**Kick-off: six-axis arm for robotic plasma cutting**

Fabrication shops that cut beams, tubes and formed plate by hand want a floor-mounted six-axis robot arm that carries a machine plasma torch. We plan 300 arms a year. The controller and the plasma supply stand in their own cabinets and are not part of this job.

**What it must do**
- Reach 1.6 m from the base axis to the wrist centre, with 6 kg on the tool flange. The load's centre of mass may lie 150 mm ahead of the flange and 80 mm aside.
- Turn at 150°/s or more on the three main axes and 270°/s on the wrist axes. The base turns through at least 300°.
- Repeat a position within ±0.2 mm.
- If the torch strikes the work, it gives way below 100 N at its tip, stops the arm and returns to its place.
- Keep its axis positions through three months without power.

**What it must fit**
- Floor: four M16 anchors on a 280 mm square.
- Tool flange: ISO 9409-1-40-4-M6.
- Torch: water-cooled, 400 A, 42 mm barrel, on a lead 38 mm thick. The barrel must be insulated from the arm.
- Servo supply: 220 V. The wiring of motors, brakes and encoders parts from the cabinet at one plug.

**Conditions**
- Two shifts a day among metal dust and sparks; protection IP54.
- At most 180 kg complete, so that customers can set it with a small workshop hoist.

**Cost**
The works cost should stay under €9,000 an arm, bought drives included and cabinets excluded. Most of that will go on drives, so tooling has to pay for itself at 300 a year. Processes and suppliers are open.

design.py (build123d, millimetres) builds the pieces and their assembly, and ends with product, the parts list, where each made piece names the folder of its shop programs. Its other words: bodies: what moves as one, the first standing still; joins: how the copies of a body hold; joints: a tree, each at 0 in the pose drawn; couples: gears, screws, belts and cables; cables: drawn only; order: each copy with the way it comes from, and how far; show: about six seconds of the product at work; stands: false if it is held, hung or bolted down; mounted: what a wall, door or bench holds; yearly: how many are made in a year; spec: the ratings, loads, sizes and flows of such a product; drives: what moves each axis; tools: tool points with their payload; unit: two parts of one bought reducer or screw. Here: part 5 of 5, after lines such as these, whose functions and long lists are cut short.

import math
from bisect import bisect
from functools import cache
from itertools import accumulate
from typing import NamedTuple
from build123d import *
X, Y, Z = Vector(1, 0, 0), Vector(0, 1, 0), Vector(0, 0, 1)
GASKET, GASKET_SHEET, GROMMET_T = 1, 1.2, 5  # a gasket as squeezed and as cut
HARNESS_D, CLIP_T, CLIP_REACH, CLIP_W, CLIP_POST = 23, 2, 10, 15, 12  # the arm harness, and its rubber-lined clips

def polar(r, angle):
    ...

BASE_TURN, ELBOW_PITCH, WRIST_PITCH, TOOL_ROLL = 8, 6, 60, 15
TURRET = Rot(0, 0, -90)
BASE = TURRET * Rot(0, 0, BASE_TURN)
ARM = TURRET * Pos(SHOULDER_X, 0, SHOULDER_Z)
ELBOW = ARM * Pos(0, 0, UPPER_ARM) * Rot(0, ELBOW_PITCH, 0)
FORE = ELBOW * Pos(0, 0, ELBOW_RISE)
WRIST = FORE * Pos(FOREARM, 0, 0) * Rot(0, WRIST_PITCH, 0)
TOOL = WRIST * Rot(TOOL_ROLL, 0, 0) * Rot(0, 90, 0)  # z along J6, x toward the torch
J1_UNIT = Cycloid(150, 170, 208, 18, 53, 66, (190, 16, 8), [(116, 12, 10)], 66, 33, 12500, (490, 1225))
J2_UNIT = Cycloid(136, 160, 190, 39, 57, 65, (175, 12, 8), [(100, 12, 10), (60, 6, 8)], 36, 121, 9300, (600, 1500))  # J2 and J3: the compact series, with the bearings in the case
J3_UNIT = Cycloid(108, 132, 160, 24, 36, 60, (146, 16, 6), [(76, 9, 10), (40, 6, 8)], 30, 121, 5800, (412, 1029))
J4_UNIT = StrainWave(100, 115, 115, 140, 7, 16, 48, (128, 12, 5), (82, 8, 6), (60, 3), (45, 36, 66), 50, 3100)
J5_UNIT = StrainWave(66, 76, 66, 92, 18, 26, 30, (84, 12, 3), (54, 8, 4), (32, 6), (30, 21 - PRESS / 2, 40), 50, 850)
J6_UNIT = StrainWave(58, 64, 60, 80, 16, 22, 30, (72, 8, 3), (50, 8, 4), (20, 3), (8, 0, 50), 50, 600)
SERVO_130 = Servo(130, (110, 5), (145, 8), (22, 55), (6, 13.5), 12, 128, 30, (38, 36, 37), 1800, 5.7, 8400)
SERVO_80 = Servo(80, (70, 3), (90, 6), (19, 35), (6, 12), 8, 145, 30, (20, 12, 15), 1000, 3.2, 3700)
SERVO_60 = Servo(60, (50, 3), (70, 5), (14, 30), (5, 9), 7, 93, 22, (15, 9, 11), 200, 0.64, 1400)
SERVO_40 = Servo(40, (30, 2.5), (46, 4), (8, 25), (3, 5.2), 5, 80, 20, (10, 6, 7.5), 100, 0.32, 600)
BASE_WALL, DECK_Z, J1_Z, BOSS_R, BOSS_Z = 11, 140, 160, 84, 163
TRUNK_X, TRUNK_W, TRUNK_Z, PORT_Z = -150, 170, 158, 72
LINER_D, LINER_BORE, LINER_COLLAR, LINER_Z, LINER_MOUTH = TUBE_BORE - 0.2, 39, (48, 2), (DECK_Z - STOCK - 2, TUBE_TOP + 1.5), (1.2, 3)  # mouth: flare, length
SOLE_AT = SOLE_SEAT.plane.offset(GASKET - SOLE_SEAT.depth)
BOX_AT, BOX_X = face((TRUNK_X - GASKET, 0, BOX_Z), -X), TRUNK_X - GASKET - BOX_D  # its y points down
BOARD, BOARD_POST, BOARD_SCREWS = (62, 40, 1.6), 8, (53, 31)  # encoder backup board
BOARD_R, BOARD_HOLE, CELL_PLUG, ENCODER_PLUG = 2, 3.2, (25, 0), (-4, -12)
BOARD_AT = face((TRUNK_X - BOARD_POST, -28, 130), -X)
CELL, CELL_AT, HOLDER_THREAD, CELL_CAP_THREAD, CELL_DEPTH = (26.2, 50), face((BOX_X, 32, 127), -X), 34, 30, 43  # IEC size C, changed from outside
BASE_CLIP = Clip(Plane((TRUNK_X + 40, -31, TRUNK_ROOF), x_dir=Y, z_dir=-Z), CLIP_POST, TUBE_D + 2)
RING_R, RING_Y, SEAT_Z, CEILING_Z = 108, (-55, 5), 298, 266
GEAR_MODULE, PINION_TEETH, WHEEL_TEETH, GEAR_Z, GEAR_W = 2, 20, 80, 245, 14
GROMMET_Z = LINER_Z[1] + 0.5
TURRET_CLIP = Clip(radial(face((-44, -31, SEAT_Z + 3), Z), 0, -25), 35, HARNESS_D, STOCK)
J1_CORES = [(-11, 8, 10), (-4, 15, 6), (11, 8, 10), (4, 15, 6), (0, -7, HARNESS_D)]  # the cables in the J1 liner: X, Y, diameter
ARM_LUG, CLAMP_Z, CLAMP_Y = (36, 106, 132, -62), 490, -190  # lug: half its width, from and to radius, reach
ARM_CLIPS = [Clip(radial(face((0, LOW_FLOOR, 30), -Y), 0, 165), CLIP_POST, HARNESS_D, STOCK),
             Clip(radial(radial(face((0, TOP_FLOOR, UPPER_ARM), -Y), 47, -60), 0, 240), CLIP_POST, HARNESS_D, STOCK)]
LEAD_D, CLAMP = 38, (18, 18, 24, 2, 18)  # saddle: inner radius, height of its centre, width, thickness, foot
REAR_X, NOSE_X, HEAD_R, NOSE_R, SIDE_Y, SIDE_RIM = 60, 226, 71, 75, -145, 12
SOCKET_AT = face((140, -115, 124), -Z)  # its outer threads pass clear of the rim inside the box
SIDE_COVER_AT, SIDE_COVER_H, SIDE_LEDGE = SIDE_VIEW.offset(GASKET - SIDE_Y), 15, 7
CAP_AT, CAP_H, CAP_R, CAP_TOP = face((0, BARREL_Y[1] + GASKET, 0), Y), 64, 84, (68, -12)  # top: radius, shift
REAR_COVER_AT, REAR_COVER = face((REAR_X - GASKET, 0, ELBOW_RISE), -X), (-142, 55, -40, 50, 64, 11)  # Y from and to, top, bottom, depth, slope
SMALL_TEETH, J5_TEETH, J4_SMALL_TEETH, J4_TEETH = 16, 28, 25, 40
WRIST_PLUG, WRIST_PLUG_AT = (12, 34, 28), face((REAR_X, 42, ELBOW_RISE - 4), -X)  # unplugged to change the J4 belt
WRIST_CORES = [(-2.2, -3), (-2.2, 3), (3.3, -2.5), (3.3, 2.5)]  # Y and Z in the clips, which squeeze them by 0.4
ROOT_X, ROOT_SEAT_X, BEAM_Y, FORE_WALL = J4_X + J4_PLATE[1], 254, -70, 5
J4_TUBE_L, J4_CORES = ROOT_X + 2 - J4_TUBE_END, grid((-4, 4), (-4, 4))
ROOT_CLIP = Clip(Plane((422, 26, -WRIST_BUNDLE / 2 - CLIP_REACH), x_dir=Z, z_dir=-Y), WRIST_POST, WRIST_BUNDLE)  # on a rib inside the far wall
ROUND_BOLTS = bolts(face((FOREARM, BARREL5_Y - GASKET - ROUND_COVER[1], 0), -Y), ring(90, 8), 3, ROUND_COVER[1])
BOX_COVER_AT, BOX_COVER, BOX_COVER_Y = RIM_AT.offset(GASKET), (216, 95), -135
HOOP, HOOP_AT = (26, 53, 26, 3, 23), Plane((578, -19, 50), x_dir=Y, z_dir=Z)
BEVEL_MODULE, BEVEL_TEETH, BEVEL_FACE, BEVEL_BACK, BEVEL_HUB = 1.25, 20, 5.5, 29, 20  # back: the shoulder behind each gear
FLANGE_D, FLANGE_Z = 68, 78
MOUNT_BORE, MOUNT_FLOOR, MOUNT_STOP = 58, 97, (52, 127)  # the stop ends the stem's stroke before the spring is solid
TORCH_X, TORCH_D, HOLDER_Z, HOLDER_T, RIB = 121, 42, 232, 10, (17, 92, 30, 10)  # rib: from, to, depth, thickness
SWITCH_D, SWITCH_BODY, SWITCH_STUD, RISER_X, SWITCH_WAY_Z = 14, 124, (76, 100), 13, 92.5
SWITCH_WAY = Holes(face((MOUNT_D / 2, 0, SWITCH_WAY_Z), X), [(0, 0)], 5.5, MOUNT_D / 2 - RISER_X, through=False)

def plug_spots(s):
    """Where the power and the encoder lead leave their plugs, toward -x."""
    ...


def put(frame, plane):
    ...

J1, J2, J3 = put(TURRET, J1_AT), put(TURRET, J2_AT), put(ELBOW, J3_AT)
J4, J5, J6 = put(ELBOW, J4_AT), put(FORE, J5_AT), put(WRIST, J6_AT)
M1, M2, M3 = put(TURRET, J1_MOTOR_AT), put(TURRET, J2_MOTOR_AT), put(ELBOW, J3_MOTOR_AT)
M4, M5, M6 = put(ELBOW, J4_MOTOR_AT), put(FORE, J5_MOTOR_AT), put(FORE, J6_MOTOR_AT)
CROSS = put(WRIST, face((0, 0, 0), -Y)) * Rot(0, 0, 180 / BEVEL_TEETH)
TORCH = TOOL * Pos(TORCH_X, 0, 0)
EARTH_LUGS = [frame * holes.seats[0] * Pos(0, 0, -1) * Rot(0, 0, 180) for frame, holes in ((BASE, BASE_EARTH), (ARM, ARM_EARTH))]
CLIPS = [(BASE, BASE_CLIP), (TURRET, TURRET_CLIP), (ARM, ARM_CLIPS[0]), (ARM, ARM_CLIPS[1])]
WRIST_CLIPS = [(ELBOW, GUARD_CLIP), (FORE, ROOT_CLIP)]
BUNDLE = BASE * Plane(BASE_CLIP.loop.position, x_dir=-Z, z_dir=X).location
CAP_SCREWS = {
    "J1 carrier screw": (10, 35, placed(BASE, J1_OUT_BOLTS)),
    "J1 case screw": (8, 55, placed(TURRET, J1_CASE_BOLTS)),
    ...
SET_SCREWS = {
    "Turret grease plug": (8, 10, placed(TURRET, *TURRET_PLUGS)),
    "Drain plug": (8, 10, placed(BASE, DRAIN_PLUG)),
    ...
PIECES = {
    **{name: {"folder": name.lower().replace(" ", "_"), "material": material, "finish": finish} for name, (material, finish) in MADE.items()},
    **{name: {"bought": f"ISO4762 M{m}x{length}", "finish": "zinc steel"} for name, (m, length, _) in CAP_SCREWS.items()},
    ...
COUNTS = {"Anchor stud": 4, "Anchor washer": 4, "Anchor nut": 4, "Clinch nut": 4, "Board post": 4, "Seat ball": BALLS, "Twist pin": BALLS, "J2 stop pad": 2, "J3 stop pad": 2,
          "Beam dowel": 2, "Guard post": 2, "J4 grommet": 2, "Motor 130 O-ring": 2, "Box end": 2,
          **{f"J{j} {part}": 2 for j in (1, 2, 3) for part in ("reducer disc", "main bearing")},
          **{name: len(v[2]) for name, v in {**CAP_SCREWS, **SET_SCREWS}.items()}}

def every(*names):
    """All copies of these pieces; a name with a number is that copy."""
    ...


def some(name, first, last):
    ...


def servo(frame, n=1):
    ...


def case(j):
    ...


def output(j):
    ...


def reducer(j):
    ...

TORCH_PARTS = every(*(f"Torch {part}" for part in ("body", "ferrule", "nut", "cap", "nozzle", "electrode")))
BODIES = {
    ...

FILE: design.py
    "J4 input": every("J4 wave generator", "J4 drive tube", "Bearing 6809 inner ring", "J4 pulley", "Drive tube set screw", "J4 pulley set screw"),
    "J4 rotor": every("Motor 60 rotor", "J4 motor pulley", "J4 motor set screw"),
    "J5 input": every("J5 wave generator", "J5 pulley", "J5 pulley screw", "Bearing 6801 outer ring"),
    "J5 rotor": every("Motor 40 rotor-1", "J5 motor pulley", "Small pulley set screw-1"),
    "J6 input": every("J6 wave generator", "Mitre gear-2", "Mitre set screw-2", "Mitre shim-2", "Shaft key-3"),
    "J6 shaft": every("J6 cross shaft", "Mitre gear-1", "Mitre set screw-1", "Bearing 6002 inner ring", "Bearing 6801 inner ring", "Shaft key-1", "Shaft key-2",
                      "Mitre shim-1", "Small pulley-2", "Flange washer", "Shaft end screw"),
    "J6 rotor": every("Motor 40 rotor-2", "Small pulley-1", "Small pulley set screw-2"),
}


def spot(frame, point=(0, 0, 0)):
    return [round(v, 4) for v in (frame * Pos(*point)).position]


def way(frame, direction=Z):
    return [round(v, 6) for v in ((frame * Pos(*direction)).position - frame.position).normalized()]


def hinge(name, on, moves, frame, axis=Z, span=None):
    return {"name": name, "type": "hinge", "on": on, "moves": moves, "at": spot(frame), "axis": way(frame, axis), **({"range": span} if span else {})}


def drive(joint, s, n, ratio, efficiency, peak, speed, most=math.inf, **more):
    """peak: the drive's current limit, set to what the reducer bears. most: the reducer's own rating, where the motor gives more."""
    return {"joint": joint, "by": [f"Motor {s.frame} housing-{n}", f"Motor {s.frame} rotor-{n}"], "rated": min(round(s.torque * ratio * efficiency), most),
            "peak": peak, "speed": speed, "brake": True, **more}


def step(names, frame=TURRET, direction=Z, travel=60):
    return {"put": every(*([names] if isinstance(names, str) else names)), "from": way(frame, direction), "travel": travel}


def driven(name, first=1, last=None, sunk=0):
    """Steps that drive these screws in, one for each direction."""
    _, length, places = {**CAP_SCREWS, **SET_SCREWS}[name]
    steps = {}
    for k, place in list(enumerate(places, 1))[first - 1:last]:
        steps.setdefault(tuple(round(v, 3) for v in way(place)), {"put": [], "from": way(place), "travel": length + sunk + 2})["put"].append(f"{name}-{k}")
    return list(steps.values())


def start(*names):
    return {"put": every(*names)}


def group(name, *steps):
    return {"group": name, "steps": list(steps)}


def fit(name, frame, direction, travel):
    return {"put": [f"@{name}"], "from": way(frame, direction), "travel": travel}


def laid_in(name, how):
    return {"put": every(name), "in_place": how}


def covered(cover, gasket, screws, frame):
    return [step(gasket, frame, Z, 70), step(cover, frame, Z, 70), *driven(screws)]


def clipped(post, clip, n):
    frame = put(CLIPS[n - 1][0], CLIPS[n - 1][1].plane)
    return [step(post, frame, Z, 20), step(clip, frame, Z, 40), *driven("Clip screw", n, n)]


def rings(bearing):
    return [f"Bearing {bearing} {side} ring" for side in ("inner", "outer")]


def swung_in(name, k):
    """A forearm screw comes in from the side through its scallop, and then goes home."""
    return {"put": [f"{name}-{k + 1}"], "path": [list(Vector(way(FORE, X)) * 28), list(Vector(way(FORE, (0, *polar(1, 30 + 60 * k)))) * 60)]}


def wrist_motor(name, n, place, wheel):
    return group(name, start(*servo(40, n)), step(f"Wrist motor plate-{n}", place, -Z, 30), *driven("Wrist motor screw", 4 * n - 3, 4 * n),
                 step(wheel, place, -Z, 30), *driven("Small pulley set screw", n, n))


ORDER = [
    # Base and J1
    group("J1 drive", start(*reducer("J1")), laid_in("J1 O-ring", "opened"), step("J1 centre gear", travel=20), *driven("Wheel screw"), step(rings(6812), travel=20)),
    group("screw ring", start("J1 screw ring"), step("J1 zero block", travel=20), *driven("Zero block screw")),
    group("stop pin", start("J1 stop pin"), step("J1 buffer", travel=70)),
    group("turret", start("Turret"), step("J1 grommet-1", TURRET, -Z, 90), step("J1 tube seal", TURRET, -Z, 70), fit("J1 drive", TURRET, -Z, 70),
          fit("screw ring", TURRET, -Z, 50), *driven("J1 case screw"),
          fit("stop pin", TURRET, -Z, 60), *driven("J1 pin screw")),
    group("bundle", start("Bundle clip"), *[step(ring, BUNDLE, Z, 20) for ring in some("J1 grommet", 2, 4)]),
    group("foot", start("Base"), step("J1 stop block", travel=20), *driven("J1 block screw"), *driven("Drain plug"), step("Tube pin", travel=15),
          step("Grease O-ring-1", travel=10), step("J1 tube liner", travel=35), step("J1 cable tube", travel=145), laid_in("J1 tube O-ring", "opened"),
          fit("turret", TURRET, Z, 150), *driven("J1 carrier screw"),
          step("Clip post-1", BASE, -Z, 20), fit("bundle", BASE, -Z, 110), *driven("Clip screw", 1, 1),
          *covered("Sole plate", "Sole gasket", "Sole screw", put(BASE, SOLE_AT))),
    {"put": ["@foot"]}, step(["Anchor stud", "Anchor washer", "Anchor nut"]),
    group("J1 motor", start(*servo(130, 1)), step("J1 pinion", M1, -Z), *driven("Pinion set screw")),
    step("Motor 130 O-ring-1", M1, Z, 10), fit("J1 motor", M1, Z, 240), *driven("J1 motor screw"),
    # J2 and the upper arm
    group("J2 drive", start(*case("J2"), *output("J2")), laid_in("J2 O-ring", "opened")),
    fit("J2 drive", J2, -Z, 60), *driven("J2 case screw"),
    group("J2 motor", start(*servo(130, 2)), step("J2 reducer input", M2, -Z, 60), *driven("J2 draw bolt")),
    step("Motor 130 O-ring-2", M2, Z, 20), fit("J2 motor", M2, Z, 90), *driven("J2 motor screw"),
    group("J2 stop", start("J2 stop block"), step("J2 stop pad-1", TURRET, X, 20), step("J2 stop pad-2", TURRET, -X, 20), *driven("Pad screw", 1, 4, 10)),
    fit("J2 stop", TURRET, -Y, 60), *driven("J2 block screw"),
    step("Lifting eye", travel=25), *driven("Turret grease plug"), *clipped("Long clip post", "Harness clip-1", 2),
    group("arm", start("Upper arm"), step(some("Grease O-ring", 2, 3), ARM, Y, 10), step("J2 back stop", ARM, Y, 20), *driven("Back stop screw"),
          step("J3 stop dowel", ARM, Y, 20), step("J3 stop block", ARM, Y, 20), *driven("J3 block screw", sunk=25),
          step("J3 stop pad-1", ARM, X, 20), step("J3 stop pad-2", ARM, -X, 20), *driven("Pad screw", 5, 6, 10), *driven("Arm grease plug")),
    fit("arm", ARM, -Y, 80), *driven("J2 outer screw"), *driven("J2 inner screw"),
    step("Earth lug-2", ARM, -Y, 50), *driven("Earth screw", 2, 2), *clipped("Clip post-2", "Harness clip-2", 3),
    # The elbow with J3 and J4, built on the bench
    group("J3 drive", start(*case("J3"), *output("J3")), laid_in("J3 O-ring", "opened")),
    group("J3 motor", start(*servo(80)), step("J3 reducer input", M3, -Z, 40), *driven("J3 draw bolt")),
    group("J4 drive", start(*reducer("J4")), laid_in("J4 O-ring", "opened"),
          step("J4 drive tube", J4, Z, 30), *driven("Drive tube set screw"), step(rings(6809), J4, Z, 40)),
    group("J4 motor", start(*servo(60)), step("J4 motor plate", M4, -Z, 40), *driven("J4 motor screw"),
          step("J4 motor pulley", M4, -Z, 40), *driven("J4 motor set screw")),
    group("J4 tube", start("J4 cable tube"), step("J4 tube collar", FORE, X, 20), step("J4 grommet-1", FORE, X, 20), step("J4 grommet-2", FORE, -X, 20)),
    group("guard", start("Belt guard"), step("Clip pillar-1", ELBOW, Y, 20), *driven("Clip screw", 7, 7)),
    group("elbow", start("Elbow housing"), fit("J3 drive", J3, -Z, 60), *driven("J3 case screw"),
          step("Motor 80 O-ring", M3, Z, 140), fit("J3 motor", M3, Z, 210), *driven("J3 motor screw"), *driven("Elbow grease plug"),
          step("J4 guard tube", J4, -Z, 160), fit("J4 drive", J4, -Z, 200), *driven("J4 case screw"), step("J4 pulley", ELBOW, -X, 40), *driven("J4 pulley set screw"),
          fit("J4 motor", M4, -Z, 130), step(some("Slot washer", 1, 4), ELBOW, -X, 40), laid_in("J4 belt", "wound"), *driven("J4 plate screw"),
          step("J4 output plate", FORE, X, 20), *driven("J4 output screw"), fit("J4 tube", FORE, X, 220),
          step("Elbow connector", ELBOW, -Z, 20), step("Wrist connector", ELBOW, -X, 30), *driven("Socket screw"),
          step("Guard post", ELBOW, -X, 20), fit("guard", ELBOW, -X, 20), *driven("Guard screw"),
          step("Wrist lead clip-1", ELBOW, -X, 30), *driven("Clip screw", 5, 5)),
    fit("elbow", ELBOW, Y, 110), *driven("J3 outer screw"), *driven("J3 inner screw"), *clipped("Clip post-3", "Harness clip-3", 4),
    # Forearm and wrist
    step("Forearm root", FORE, X, 20), *[swung_in("Forearm screw", k) for k in range(COUNTS["Forearm screw"])],
    # The clip is closed round the leads outside the motor bay's window, and drawn back to its rib.
    group("forearm clip", start("Clip pillar-2"), step("Wrist lead clip-2", FORE, -Y, 20), *driven("Clip screw", 6, 6)),
    {"put": ["@forearm clip"], "path": [list(Vector(way(FORE, move)) * Vector(move).length) for move in ((100, -3, 7), (0, -110, 0))]}, *driven("Pillar screw"),
    wrist_motor("J5 motor", 1, M5, "J5 motor pulley"), wrist_motor("J6 motor", 2, M6, "Small pulley-1"),
    group("cross shaft", start("J6 cross shaft"), step(rings(6002), CROSS, -Z, 35),
          step("Mitre shim-1", CROSS, -Z, 30), step(some("Shaft key", 1, 2), CROSS, X, 10), step("Mitre gear-1", CROSS, -Z, 30), *driven("Mitre set screw", 1, 1)),
    group("J6 drive", start(*reducer("J6")), laid_in("J6 O-ring", "opened"), step("Mitre shim-2", J6, Z, 30), step("Shaft key-3", J6, X, 10),
          step("Mitre gear-2", J6, Z, 30), *driven("Mitre set screw", 2, 2)),
    group("wrist", start("Wrist body"), fit("cross shaft", CROSS, Z, 45),
          fit("J6 drive", WRIST, X, 45), *driven("J6 case screw"), step("Flange ring", WRIST, X, 25), *driven("Ring screw"), *driven("Wrist grease plug")),
    fit("J5 motor", FORE, -Y, 120), fit("J6 motor", FORE, -Y, 120), step(some("Slot washer", 5, 12), FORE, -Y, 45), *driven("Wrist plate screw"),
    step("Beam dowel", FORE, -Y, 15), step("Side beam", FORE, -Y), *driven("Beam screw"), *driven("Beam flange screw"), *driven("Beam long screw"),
    step("Zero plate", FORE, -Y), *driven("Zero plate screw"), *driven("Zero plate short screw"),
    # The 6801 is pressed in on the bench: the hollow shaft stands on a tube anvil, which reaches it through the bore of the output flange.
    group("J5 drive", start("J5 wave generator", *output("J5"), *case("J5")), step(rings(6801), FORE, -Y, 20)),
    step("J5 O-ring", FORE, Y, 10), fit("J5 drive", FORE, Y, 40), *driven("J5 case screw"), *driven("J5 case short screw"),
    fit("wrist", FORE, Y, 90), *driven("J5 output screw", sunk=20), *driven("J5 long screw", sunk=55),
    step("J5 pulley", FORE, -Y, 45), *driven("J5 pulley screw"), laid_in("J5 belt", "threaded"),
    step("Small pulley-2", FORE, -Y, 45), laid_in("J6 belt", "threaded"), step("Flange washer", FORE, -Y, 20), *driven("Shaft end screw"),
    step("Sealing washer", FORE, -Y, 10), *driven("Gauge hole screw"), *driven("Barrel plug"), *driven("Tie screw"),
    # Board, cell, connector and covers
    step("Board post", BASE, -X, 20), step("Backup board", BASE, -X, 20), *driven("Board screw"),
    step("Earth lug-1", BASE, -X, 20), *driven("Earth screw", 1, 1),
    group("box shell", start("Connector box"), step("Box end-1", BASE, Z, 10), step("Box end-2", BASE, -Z, 10)),
    group("connector box", {"put": ["@box shell"]}, step("Clinch nut", BASE, X, 70), step("Base connector", BASE, -X, 30), *driven("Connector screw"),
          step("Cell holder", BASE, -X, 50), step("Cell holder nut", BASE, X, 70)),
    step("Connector gasket", BASE, -X, 30), fit("connector box", BASE, -X, 50), *driven("Box screw"), step("Backup cell", BASE, -X, 55), step("Cell cap", BASE, -X, 15),
    *covered("Motor cap", "Cap gasket", "Motor cap screw", put(ELBOW, CAP_AT)),
    *covered("Side cover", "Side gasket", "Side cover screw", put(ELBOW, SIDE_COVER_AT)),
    *covered("Rear cover", "Rear gasket", "Rear cover screw", put(ELBOW, REAR_COVER_AT)),
    *covered("Box cover", "Box gasket", "Box cover screw", put(FORE, BOX_COVER_AT)),
    *covered("Round cover", "Round gasket", "Round cover screw", put(FORE, ROUND_BOLTS.plane)),
    # Collision mount, torch and lead
    step("Tool flange", TOOL, Z, 20), *driven("J6 output screw"),
    group("adapter", start("Mount adapter"), step("Flange dowel", TOOL, -Z, 20)), fit("adapter", TOOL, Z, 20), *driven("Mount screw"),
    group("lid", start("Mount lid"), step("Seat ball", TOOL, -Z, 15), step("Twist pin", TOOL, -Z, 15), step("Stem boot", TOOL, Z, 10)),
    group("mount", start("Mount housing"), step("Collision switch", TOOL, Z, 80), *driven("Vent screw"), step("Cable gland", TOOL, X, 10),
          step("Mount spring", TOOL, Z, 60), step("Stem", TOOL, Z, 20), fit("lid", TOOL, Z, 120), *driven("Lid screw"), step("Switch nut", TOOL, -Z, 10)),
    fit("mount", TOOL, Z, 20), *driven("Mount long screw"),
    group("torch", start("Torch holder"), step("Holder rib", TOOL, Z, 20), *driven("Rib screw"), step("Torch sleeve", TOOL, -Z, 20), step(TORCH_PARTS, TOOL, Z, 120),
          *driven("Long pinch screw"), step("Braid clip", TOOL, -Z, 20)),
    fit("torch", TOOL, Z, 20), *driven("Pinch screw"),
    step("Lead clamp", ARM, -Y), *driven("Clamp screw"), step("Lead hoop", FORE), *driven("Hoop screw"),
]

FRAMES = {"base": BASE, "turret": TURRET, "upper arm": ARM, "elbow": ELBOW, "forearm": FORE, "tool": TOOL}


def run(link, *points):
    """Cable points in a link's frame, each with the way that the cable runs there."""
    return [[link, spot(FRAMES[link], p[:3]), way(FRAMES[link], p[3:])] for p in points]


def plug(link, place, s, which):
    return [[link, spot(place, plug_spots(s)[which]), way(place, X)]]


def cable(d, finish, *runs):
    return {"d": d, "finish": finish, "through": [point for part in runs for point in part]}


J1_LOOP = [(*(BASE_CLIP.loop.position + X * CLIP_W / 2), 1, 0, 0), (-35, -42, 52, 1, -0.9, -0.3), (45, -64, 36, 1, 0.5, 0), (86, 0, 34, 0, 1, 0), (46, 64, 40, -1, 0.5, 0.2),
           (-8, 46, 72, -0.3, -0.7, 0.7)]


def riser(core, spread):
    """From the base connector through its clip, once round the bell, up the J1 liner and through its grommet: 0.7 m to take the twist."""
    x, y, _ = J1_CORES[core]
    across = [Plane(p[:3], x_dir=Z.cross(Vector(p[3:])), z_dir=p[3:]).location * Rot(0, 0, 18 * k - 90) for k, p in enumerate(J1_LOOP)]
    loop = [(*(at * Pos(x, y)).position, *p[3:]) for at, p in zip(across, J1_LOOP)]
    return run("base", (BOX_X + 14, spread, PORT_Z - x, 1, 0, 0), (loop[0][0] - CLIP_W, *loop[0][1:]), *loop, (x, y, LINER_Z[0], 0, 0, 1), (x, y, J1_Z, 0, 0, 1)) \
        + run("turret", (x, y, GROMMET_Z, 0, 0, 1), (x, y, SEAT_Z + 5, 0, 0, 1))


def held(link, clip, sense=1):
    """The two ends of a clip's loop."""
    return [[link, spot(FRAMES[link] * clip.loop, Y * sense * end * CLIP_W / 2), way(FRAMES[link] * clip.loop, Y * sense)] for end in (-1, 1)]


def branch(angle):
    """Out of the elbow connector, and turned toward the middle of the housing."""
    (a, b, c), (x, y) = SOCKET_AT.origin, polar(7.5, angle)
    return run("elbow", (a + x, b + y, c + 12, 0, 0, 1), (a + x, b + 34, c + 44 - y, 0, 1, 0))


def plug_way(core):
    """Where a lead enters the wrist connector: the four lie in a row."""
    (u, v), (_, b, c) = J4_CORES[core], WRIST_PLUG_AT.origin
    return b, c + v * (2.75 if u > 0 else 1)


def to_wrist_plug(angle, core):
    """Round the guard tube to the connector in the rear wall."""
    u, v = J4_CORES[core]
    return branch(angle) + run("elbow", (128 - u, 0, 180 + v, -0.3, 1, 0.15), (104 - u, 38, plug_way(core)[1] - 14, -0.8, 0.5, 0.6), (REAR_X + 12, *plug_way(core), -1, 0, 0))


SLACK = (238, 30, 1.75, 12)  # the wrist leads' slack turns in the forearm root: where they start, their radius, number, and points


def slack(core):
    """A spiral that swells from the end of the J4 cable tube and closes again at the forearm's clip."""
    (first, radius, turns, count), end = SLACK, ROOT_CLIP.loop.position - X * CLIP_W / 2
    middle = lambda t: Vector(first + (end.X - first) * t, end.Y * t) + Vector(0, *polar(radius * math.sin(math.pi * t) ** 2, 360 * turns * t))

    def at(t):
        along = (middle(t + 0.01) - middle(t - 0.01)).normalized()
        beside = Vector(0, *J4_CORES[core]) * (1 - t) + Vector(0, *WRIST_CORES[core]) * t
        return middle(t) + beside - (along + X) * (beside.dot(along) / (1 + along.X))
    return [(*at(k / count), *(at(k / count + 0.01) - at(k / count - 0.01))) for k in range(1, count)]


def from_wrist_plug(core):
    """Round behind the belt guard to its clip; then loose through the J4 cable tube and the slack turns to the forearm's clip: 0.48 m, straight at both ends, to take the twist."""
    (u, v), (a, b), (y, z) = J4_CORES[core], WRIST_CORES[core], plug_way(core)
    rear, front = ([(*(clip.loop.position + Vector(end * CLIP_W / 2, a, b)), 1, 0, 0) for end in (-1, 1)] for _, clip in WRIST_CLIPS)
    x, _, level = rear[0][:3]
    turn = (x - math.hypot(y - a, z - level) / 2, (y + a) / 2, (z + level) / 2, 0, a - y, level - z)
    return run("elbow", (REAR_X - WRIST_PLUG[2], y, z, -1, 0, 0), (x, y, z, -1, 0, 0), turn, *rear) \
        + run("forearm", (ROOT_X - GROMMET_T, u, v, 1, 0, 0), *slack(core), *front)


def tie(link, point):
    """A cable tie round the torch lead, which ends at point."""
    end, along = Vector(point[:3]), Vector(point[3:]).normalized()
    return cable(LEAD_D + 2, "black plastic", run(link, (*(end - along * 4), *along), (*end, *along)))


def lug(link, k):
    return [[link, spot(EARTH_LUGS[k], (8.5, 0, 2)), way(EARTH_LUGS[k], (-1, 0, -0.6))]]


POWER, SIGNAL, SLEEVE, EARTH = "black rubber", "#2f3a33 rubber", "#1b1c1e rubber", "#8fb81f plastic"
PAIR = [(1, "red plastic"), (-1, "black plastic")]
# Supply, from the cabinet through the base connector unless another way is named:
#   220 V three-phase from each axis's servo drive: J1, J2 7.5 A (22 A peak) on 1.5 mm2 and 40 A contacts; J3 4.5 A (14 A) on 1 mm2 and 16 A contacts;
#   J4 1.5 A (4.5 A), J5 and J6 1 A (3 A) on 0.5 mm2 and 10 A contacts. Only the leads of J5 and J6 have a further plug, the wrist connector.
#   24 V, 3 A from the brake relays, on a pair in each power lead. The two-channel stop circuit opens the drives' contactors and these relays.
#   5 V, 1 A and the serial line to each encoder in its screened lead; 3.6 V, 0.3 mA from the backup cell through the board's fuse, and a diode for each axis.
#   Earth: a wire to the base and one to the upper arm; turret, elbow and forearm through the earth core of their motors' leads.
#   24 V, 20 mA through the collision switch to the stop circuit's input, on a cable of its own beside the torch lead. Wrist and tool carry nothing else.
#   The torch lead brings arc current, pilot wire, gas and coolant from the plasma supply. Its braid earths the torch's barrel, which its sleeve insulates from the robot.
# The leads are torsion cables for 360 degrees a metre, with thin-walled ETFE cores. J1 and J2 have their own; those of J3 to J6, none thicker than 8,
# lie loose in the sleeve of the arm harness as far as the elbow connector, and run on uncut.
CABLES = [
    cable(10, POWER, riser(0, 20), run("turret", (-45, 9, 337, -1, 0, 0.2), (-100, 14, 346, -1, 0.2, 0.1)), plug("turret", M1, SERVO_130, 0)),
    cable(6, SIGNAL, riser(1, 30), run("turret", (-20, 18, 380, -0.4, 0, 1), (-86, 18, 438, -1, 0.1, 0.2)), plug("turret", M1, SERVO_130, 1)),
    cable(10, POWER, riser(2, 20), run("turret", (42, 22, 332, 1, 0.8, 0)), plug("turret", M2, SERVO_130, 0)),
    cable(6, SIGNAL, riser(3, 30), run("turret", (22, 19, 320, 1, 0.2, 0.1), (42, 42, 314, 0.1, 1, 0), (46, 100, 313, 0.1, 1, 0)), plug("turret", M2, SERVO_130, 1)),
    cable(HARNESS_D, SLEEVE, riser(4, -14), run("turret", (-7, -16, 339, -0.5, -0.5, 0.7)), held("turret", TURRET_CLIP, -1),
          run("turret", (-34, -90, 331, 0.1, -0.9, -0.8), (-12, -138, 290, 0.6, -1, -0.2), (36, -186, 300, 1, -0.3, 0.7)),
          run("upper arm", (-48, -176, -28, 0.3, 0.5, 1)), held("upper arm", ARM_CLIPS[0], -1),
          run("upper arm", (-12, -141, 70, 0.2, 0, 1), (0, -149, 160, 0, -0.15, 1), (0, -159, 300, 0, 0, 1), (0, -150, 490, 0, 0, 1)), held("upper arm", ARM_CLIPS[1], -1),
          run("upper arm", (12, -232, 622, 0.3, -0.7, 0.7), (66, -242, 678, 0.8, 0.6, 0.1)),
          run("elbow", (113, -178, 74, 0.55, 0.8, 0), (*(SOCKET_AT.origin - Z * 16), 0, 0.3, 1), (*(SOCKET_AT.origin + Z * 12), 0, 0, 1))),
    cable(8, POWER, branch(10), run("elbow", (140, -20, 150, -0.3, 1, -0.5), (80, 20, 84, -0.6, 0.1, -0.8)), plug("elbow", M3, SERVO_80, 0)),
    cable(5, SIGNAL, branch(-45), run("elbow", (147, -14, 153, -0.3, 1, -0.5), (84, 36, 78, -0.6, 0.3, -0.8), (47, 76, 38, -0.1, 1, 0), (42, 104, 42, -0.2, 1, 0.1)),
          plug("elbow", M3, SERVO_80, 1)),
    cable(6, POWER, branch(65), run("elbow", (132, -46, 195, 0, 0, 1), (132, -46, 228, 0, 0, 1), (114.5, -47, 245, -1, 0, 0)), plug("elbow", M4, SERVO_60, 0)),
    cable(5, SIGNAL, branch(-85), run("elbow", (138, -51, 200, 0, 0, 1), (137, -52, 228, 0, 0, 1), (150.5, -53, 241, 1, 0, 0)), plug("elbow", M4, SERVO_60, 1)),
    cable(6, POWER, to_wrist_plug(112, 0)), cable(5, SIGNAL, to_wrist_plug(-125, 2)), cable(6, POWER, to_wrist_plug(160, 1)), cable(5, SIGNAL, to_wrist_plug(-162, 3)),
    cable(6, POWER, from_wrist_plug(0), run("forearm", (500, -38, -25, 1, 0, 0), (580, -38, -25, 1, 0, 0)), plug("forearm", M5, SERVO_40, 0)),
    cable(5, SIGNAL, from_wrist_plug(2), run("forearm", (500, 14, -23, 1, 0, 0), (578, 16, -23, 1, 0.1, 0)), plug("forearm", M5, SERVO_40, 1)),
    cable(6, POWER, from_wrist_plug(1), run("forearm", (476, -33, 23, 1, -0.4, 0.1)), plug("forearm", M6, SERVO_40, 0)),
    cable(5, SIGNAL, from_wrist_plug(3), run("forearm", (479, 16, 21, 1, 0.3, 0.1)), plug("forearm", M6, SERVO_40, 1)),
    *[cable(1.5, finish, run("base", (*CELL_AT.from_local_coords((-HOLDER_THREAD / 2, y, -30)), 0, -1, 0),
                             (*BOARD_AT.from_local_coords((CELL_PLUG[0], CELL_PLUG[1] + y, BOARD[2])), 1, 0, 0)))
      for y, finish in PAIR],
    cable(4, SIGNAL, run("base", (*BOARD_AT.from_local_coords((*ENCODER_PLUG, BOARD[2])), -1, 0, 0), (TRUNK_X - 32, -33, 112, 0, 0, -1),
                         (BOX_X + 14, -33, 84, -1, 0, 0))),
    cable(3, EARTH, run("base", (BOX_X + 14, 32, 88, 1, 0, 0), (TRUNK_X - 22, 26, 95, 1, 0, 0.1)), lug("base", 0)),
    cable(3, EARTH, run("upper arm", (-26, -136, 12, 0, 0.4, -1)), lug("upper arm", 1)),
]
LEAD_Y = CLAMP_Y - CLAMP[1]
TIES = [("upper arm", (0, LEAD_Y, CLAMP_Z + 18, 0, 0, 1)), ("elbow", (86, -86, 299, 1, 0.8, 0.2)), ("tool", (TORCH_X, 0, 100, 0, 0, 1))]
LEAD = [("base", (-150, -260, 19, 1, 0.25, 0.2)), ("base", (-18, -216, 122, 0.8, 0.2, 1)), ("turret", (86, -210, 330, 0.2, -0.05, 1)),
        ("upper arm", (0, LEAD_Y - 4, 280, 0, 0, 1)), ("upper arm", (0, LEAD_Y, CLAMP_Z, 0, 0, 1)), TIES[0],
        ("upper arm", (-66, -186, 566, -1, 0.5, 0.4)), ("elbow", (-160, -20, -7, -0.3, 1, 0.4)), ("elbow", (-158, 90, 130, -0.1, -0.1, 1)),
        ("elbow", (-134, -70, 219, 0.55, -1, 0.45)), ("elbow", (24, -118, 288, 1, 0.3, 0.25)), TIES[1],
        ("elbow", (210, 16, 319, 1, 0.3, 0)), ("forearm", (420, 2, 70, 1, -0.2, 0)), ("forearm", (HOOP_AT.origin.X, HOOP_AT.origin.Y, 102, 1, 0.1, 0.1)),
        ("forearm", (720, 26, 82, 1, 0.3, -0.6)), ("forearm", (782, 49, -40, 0.05, -0.05, -1)), TIES[2]]
# The collision switch's cable is tied along the torch lead.
SWITCH_LEAD = [("base", (-155, -239, 19, 1, 0.25, 0.2)), ("base", (-28, -198, 127, 0.8, 0.1, 1)), ("turret", (64, -208, 334, 0.2, -0.05, 1)),
               ("upper arm", (-22, LEAD_Y - 2, 280, 0, 0, 1)), ("upper arm", (-44, LEAD_Y, CLAMP_Z, 0, 0, 1)),
               ("upper arm", (-82, -184, 550, -1, 0.6, 0.5)), ("elbow", (-182, -26, -11, -0.3, 1, 0.4)), ("elbow", (-180, 90, 128, -0.1, -0.1, 1)),
               ("elbow", (-140, -62, 239, 0.55, -1, 0.45)), ("elbow", (18, -114, 309, 1, 0.3, 0.25)),
               ("elbow", (210, 13, 340, 1, 0.3, 0)), ("forearm", (420, -8, 89, 1, -0.2, 0)), ("forearm", (HOOP_AT.origin.X, HOOP_AT.origin.Y - 14, 119, 1, 0.1, 0.1)),
               ("forearm", (716, 6, 94, 1, 0.3, -0.6)),
               ("forearm", (790, 68, 0, 0.2, 0.3, -1)), ("tool", (86, 18, 64, -0.2, -0.6, 1)), ("tool", (*SWITCH_WAY.plane.offset(16).origin, -1, 0, 0)),
               ("tool", (*SWITCH_WAY.plane.offset(-10).origin, -1, 0, 0))]
CABLES += [
    cable(LEAD_D, "#e8990c rubber", *[run(link, p) for link, p in LEAD]),
    cable(LEAD_D - 4, "#c9c9c6 paint", run("tool", (TORCH_X, 0, 100, 0, 0, 1), (TORCH_X, 0, 138, 0, 0, 1))),
    cable(5, POWER, *[run(link, p) for link, p in SWITCH_LEAD]),
    *[tie(*at) for at in TIES],
    *[cable(1.5, finish, run("tool", (*(SWITCH_WAY.plane.offset(-10).origin + Y * y), -1, 0, 0), (19, y, SWITCH_WAY_Z, -1, 0, 0), (RISER_X, y, MOUNT_FLOOR + 2, 0, 0, 1),
                             (SWITCH_D / 2, y, SWITCH_BODY - 14, -1, 0, 0.2)))
      for y, finish in PAIR],
]

J1_STAGE, J4_STAGE, J5_STAGE = WHEEL_TEETH / PINION_TEETH, J4_TEETH / J4_SMALL_TEETH, J5_TEETH / SMALL_TEETH
product = {
    "name": "Six-axis plasma-cutting robot",
    "yearly": 300,
    "pieces": PIECES,
    "bodies": BODIES,
    "joins": [["J4 cable tube-1", "J4 tube collar-1", "glue"], ["J4 tube collar-1", "J4 output plate-1", "glue"],
              ["J1 tube seal-1", "Turret-1", "press"], ["Stem-1", "Torch holder-1", "clamp"],
              ["Torch sleeve-1", "Torch holder-1", "clamp"], ["Torch body-1", "Torch sleeve-1", "clamp"], ["Braid clip-1", "Torch body-1", "clamp"],
              ["Bearing 6809 inner ring-1", "J4 drive tube-1", "press"], ["Bearing 6002 inner ring-1", "J6 cross shaft-1", "press"],
              ["Bearing 6801 outer ring-1", "J5 wave generator-1", "press"], ["Flange dowel-1", "Mount adapter-1", "press"], ["J1 grommet-1", "Turret-1", "press"],
              *[[bush, "J4 cable tube-1", "press"] for bush in every("J4 grommet")], ["J4 guard tube-1", "Elbow housing-1", "glue"],
              ["J1 buffer-1", "J1 stop pin-1", "press"], ["J3 stop dowel-1", "Upper arm-1", "press"],
              *[[insert, "Bundle clip-1", "clamp"] for insert in some("J1 grommet", 2, 4)],
              *[[end, "Connector box-1", "weld"] for end in every("Box end")],  # TIG, tight all round
              *[[pin, "Forearm root-1", "press"] for pin in every("Beam dowel")],
              ["Bearing 6812 inner ring-1", "J1 centre gear-1", "press"], *[[part, "Mount lid-1", "press"] for part in every("Seat ball", "Twist pin", "Stem boot")],
              *[[nut, "Connector box-1", "press"] for nut in every("Clinch nut")]],
    # The stem stays on its balls up to 10 to 20 N m of tilt, by its direction, and 20 N m of twist; its give in a collision, 5 mm or 6 degrees, is no joint here
    "joints": [
        hinge("J1", "base", "turret", J1, span=[BASE_TURN - 168, BASE_TURN + 168]),
        hinge("J2", "turret", "upper arm", J2, span=[-80, 143]),
        hinge("J3", "upper arm", "elbow", J3, span=[-160 - ELBOW_PITCH, 80 - ELBOW_PITCH]),
        hinge("J4", "elbow", "forearm", J4, -Z, [-170, 170]),
        hinge("J5", "forearm", "wrist", J5, -Z, [-115 - WRIST_PITCH, 120 - WRIST_PITCH]),
        hinge("J6", "wrist", "tool", J6, -Z, [-360 - TOOL_ROLL, 360 - TOOL_ROLL]),
        hinge("J1 input", "turret", "J1 input", J1), hinge("J1 rotor", "turret", "J1 rotor", M1), hinge("J2 rotor", "turret", "J2 rotor", M2),
        hinge("J3 rotor", "elbow", "J3 rotor", M3),
        hinge("J4 input", "elbow", "J4 input", J4, -Z), hinge("J4 rotor", "elbow", "J4 rotor", M4), hinge("J5 input", "forearm", "J5 input", J5, -Z),
        hinge("J5 rotor", "forearm", "J5 rotor", M5),
        hinge("J6 input", "wrist", "J6 input", J6, -Z), hinge("J6 shaft", "wrist", "J6 shaft", CROSS * Pos(0, 0, BEVEL_BACK), -Z),
        hinge("J6 rotor", "forearm", "J6 rotor", M6),
    ],
    "couples": [
        {"follows": "J1 input", "drive": "J1", "ratio": -J1_UNIT.ratio, "between": ["J1 reducer input-1", "J1 reducer carrier-1"], "unit": True},
        {"follows": "J1 rotor", "drive": "J1 input", "ratio": -J1_STAGE, "between": ["J1 pinion-1", "J1 centre gear-1"]},
        {"follows": "J2 rotor", "drive": "J2", "ratio": J2_UNIT.ratio, "between": ["J2 reducer input-1", "J2 reducer carrier-1"], "unit": True},
        {"follows": "J3 rotor", "drive": "J3", "ratio": -J3_UNIT.ratio, "between": ["J3 reducer input-1", "J3 reducer carrier-1"], "unit": True},
        *[{"follows": f"{j} input", "drive": j, "ratio": -u.ratio, "between": [f"{j} wave generator-1", f"{j} flexspline-1"], "unit": True}
          for j, u in (("J4", J4_UNIT), ("J5", J5_UNIT), ("J6", J6_UNIT))],
        {"follows": "J4 rotor", "drive": "J4 input", "between": ["J4 motor pulley-1", "J4 pulley-1"], "belt": "J4 belt-1"},
        {"follows": "J5 rotor", "drive": "J5 input", "between": ["J5 motor pulley-1", "J5 pulley-1"], "belt": "J5 belt-1"},
        {"follows": "J6 shaft", "drive": "J6 input", "ratio": 1, "between": ["Mitre gear-1", "Mitre gear-2"]},
        {"follows": "J6 rotor", "drive": "J6 shaft", "between": ["Small pulley-1", "Small pulley-2"], "belt": "J6 belt-1"},
    ],

    "drives": [
        drive("J1", SERVO_130, 1, J1_UNIT.ratio * J1_STAGE, 0.8, 1220, 169, J1_UNIT.rating[0]), drive("J2", SERVO_130, 2, J2_UNIT.ratio, 0.85, 1450, 169),
        drive("J3", SERVO_80, 1, J3_UNIT.ratio, 0.85, 900, 180),
        drive("J4", SERVO_60, 1, J4_UNIT.ratio * J4_STAGE, 0.7, 100, 360), drive("J5", SERVO_40, 1, J5_UNIT.ratio * J5_STAGE, 0.72, 56, 300),
        drive("J6", SERVO_40, 2, J6_UNIT.ratio, 0.7, 32, 600, **{"with": "J5"}),
    ],
    "tools": [{"on": "Tool flange-1", "at": spot(TOOL, (0, 0, FLANGE_Z)), "payload_kg": 6}],
    "cables": CABLES,
    "order": ORDER,
    "show": [
        {"move": {"J1": -35, "J2": 20, "J3": 8, "J5": 2, "J6": -TOOL_ROLL}, "seconds": 1.4},
        {"move": {"J2": 38, "J3": -2, "J5": -12}, "seconds": 0.9},
        {"move": {"J1": 40}, "seconds": 1.8, "steady": True},
        {"move": {"J2": 24, "J3": 18, "J4": 35, "J5": -18, "J6": 60}, "seconds": 1.1},
        {"move": {"J1": 140, "J2": -10, "J3": -10, "J4": -30, "J5": 10, "J6": -60}, "seconds": 1.5},
        {"move": {f"J{j}": 0 for j in range(1, 7)}, "seconds": 1.5},
    ],
    "stands": False,  # anchored to the floor
    "mounted": every("Base", "Anchor stud"),
    "spec": {"grams": 159000, "volts": 220, "ip": 54, "mates": [["Tool flange-1", "PCD 40"], ["Base-1", "holes 280"]],
             "flows": [{"of": "air", "bar": 6, "in": spot(TORCH, (0, 0, 146)), "out": spot(TORCH, (0, 0, 432)), "bore": 2}]},
}
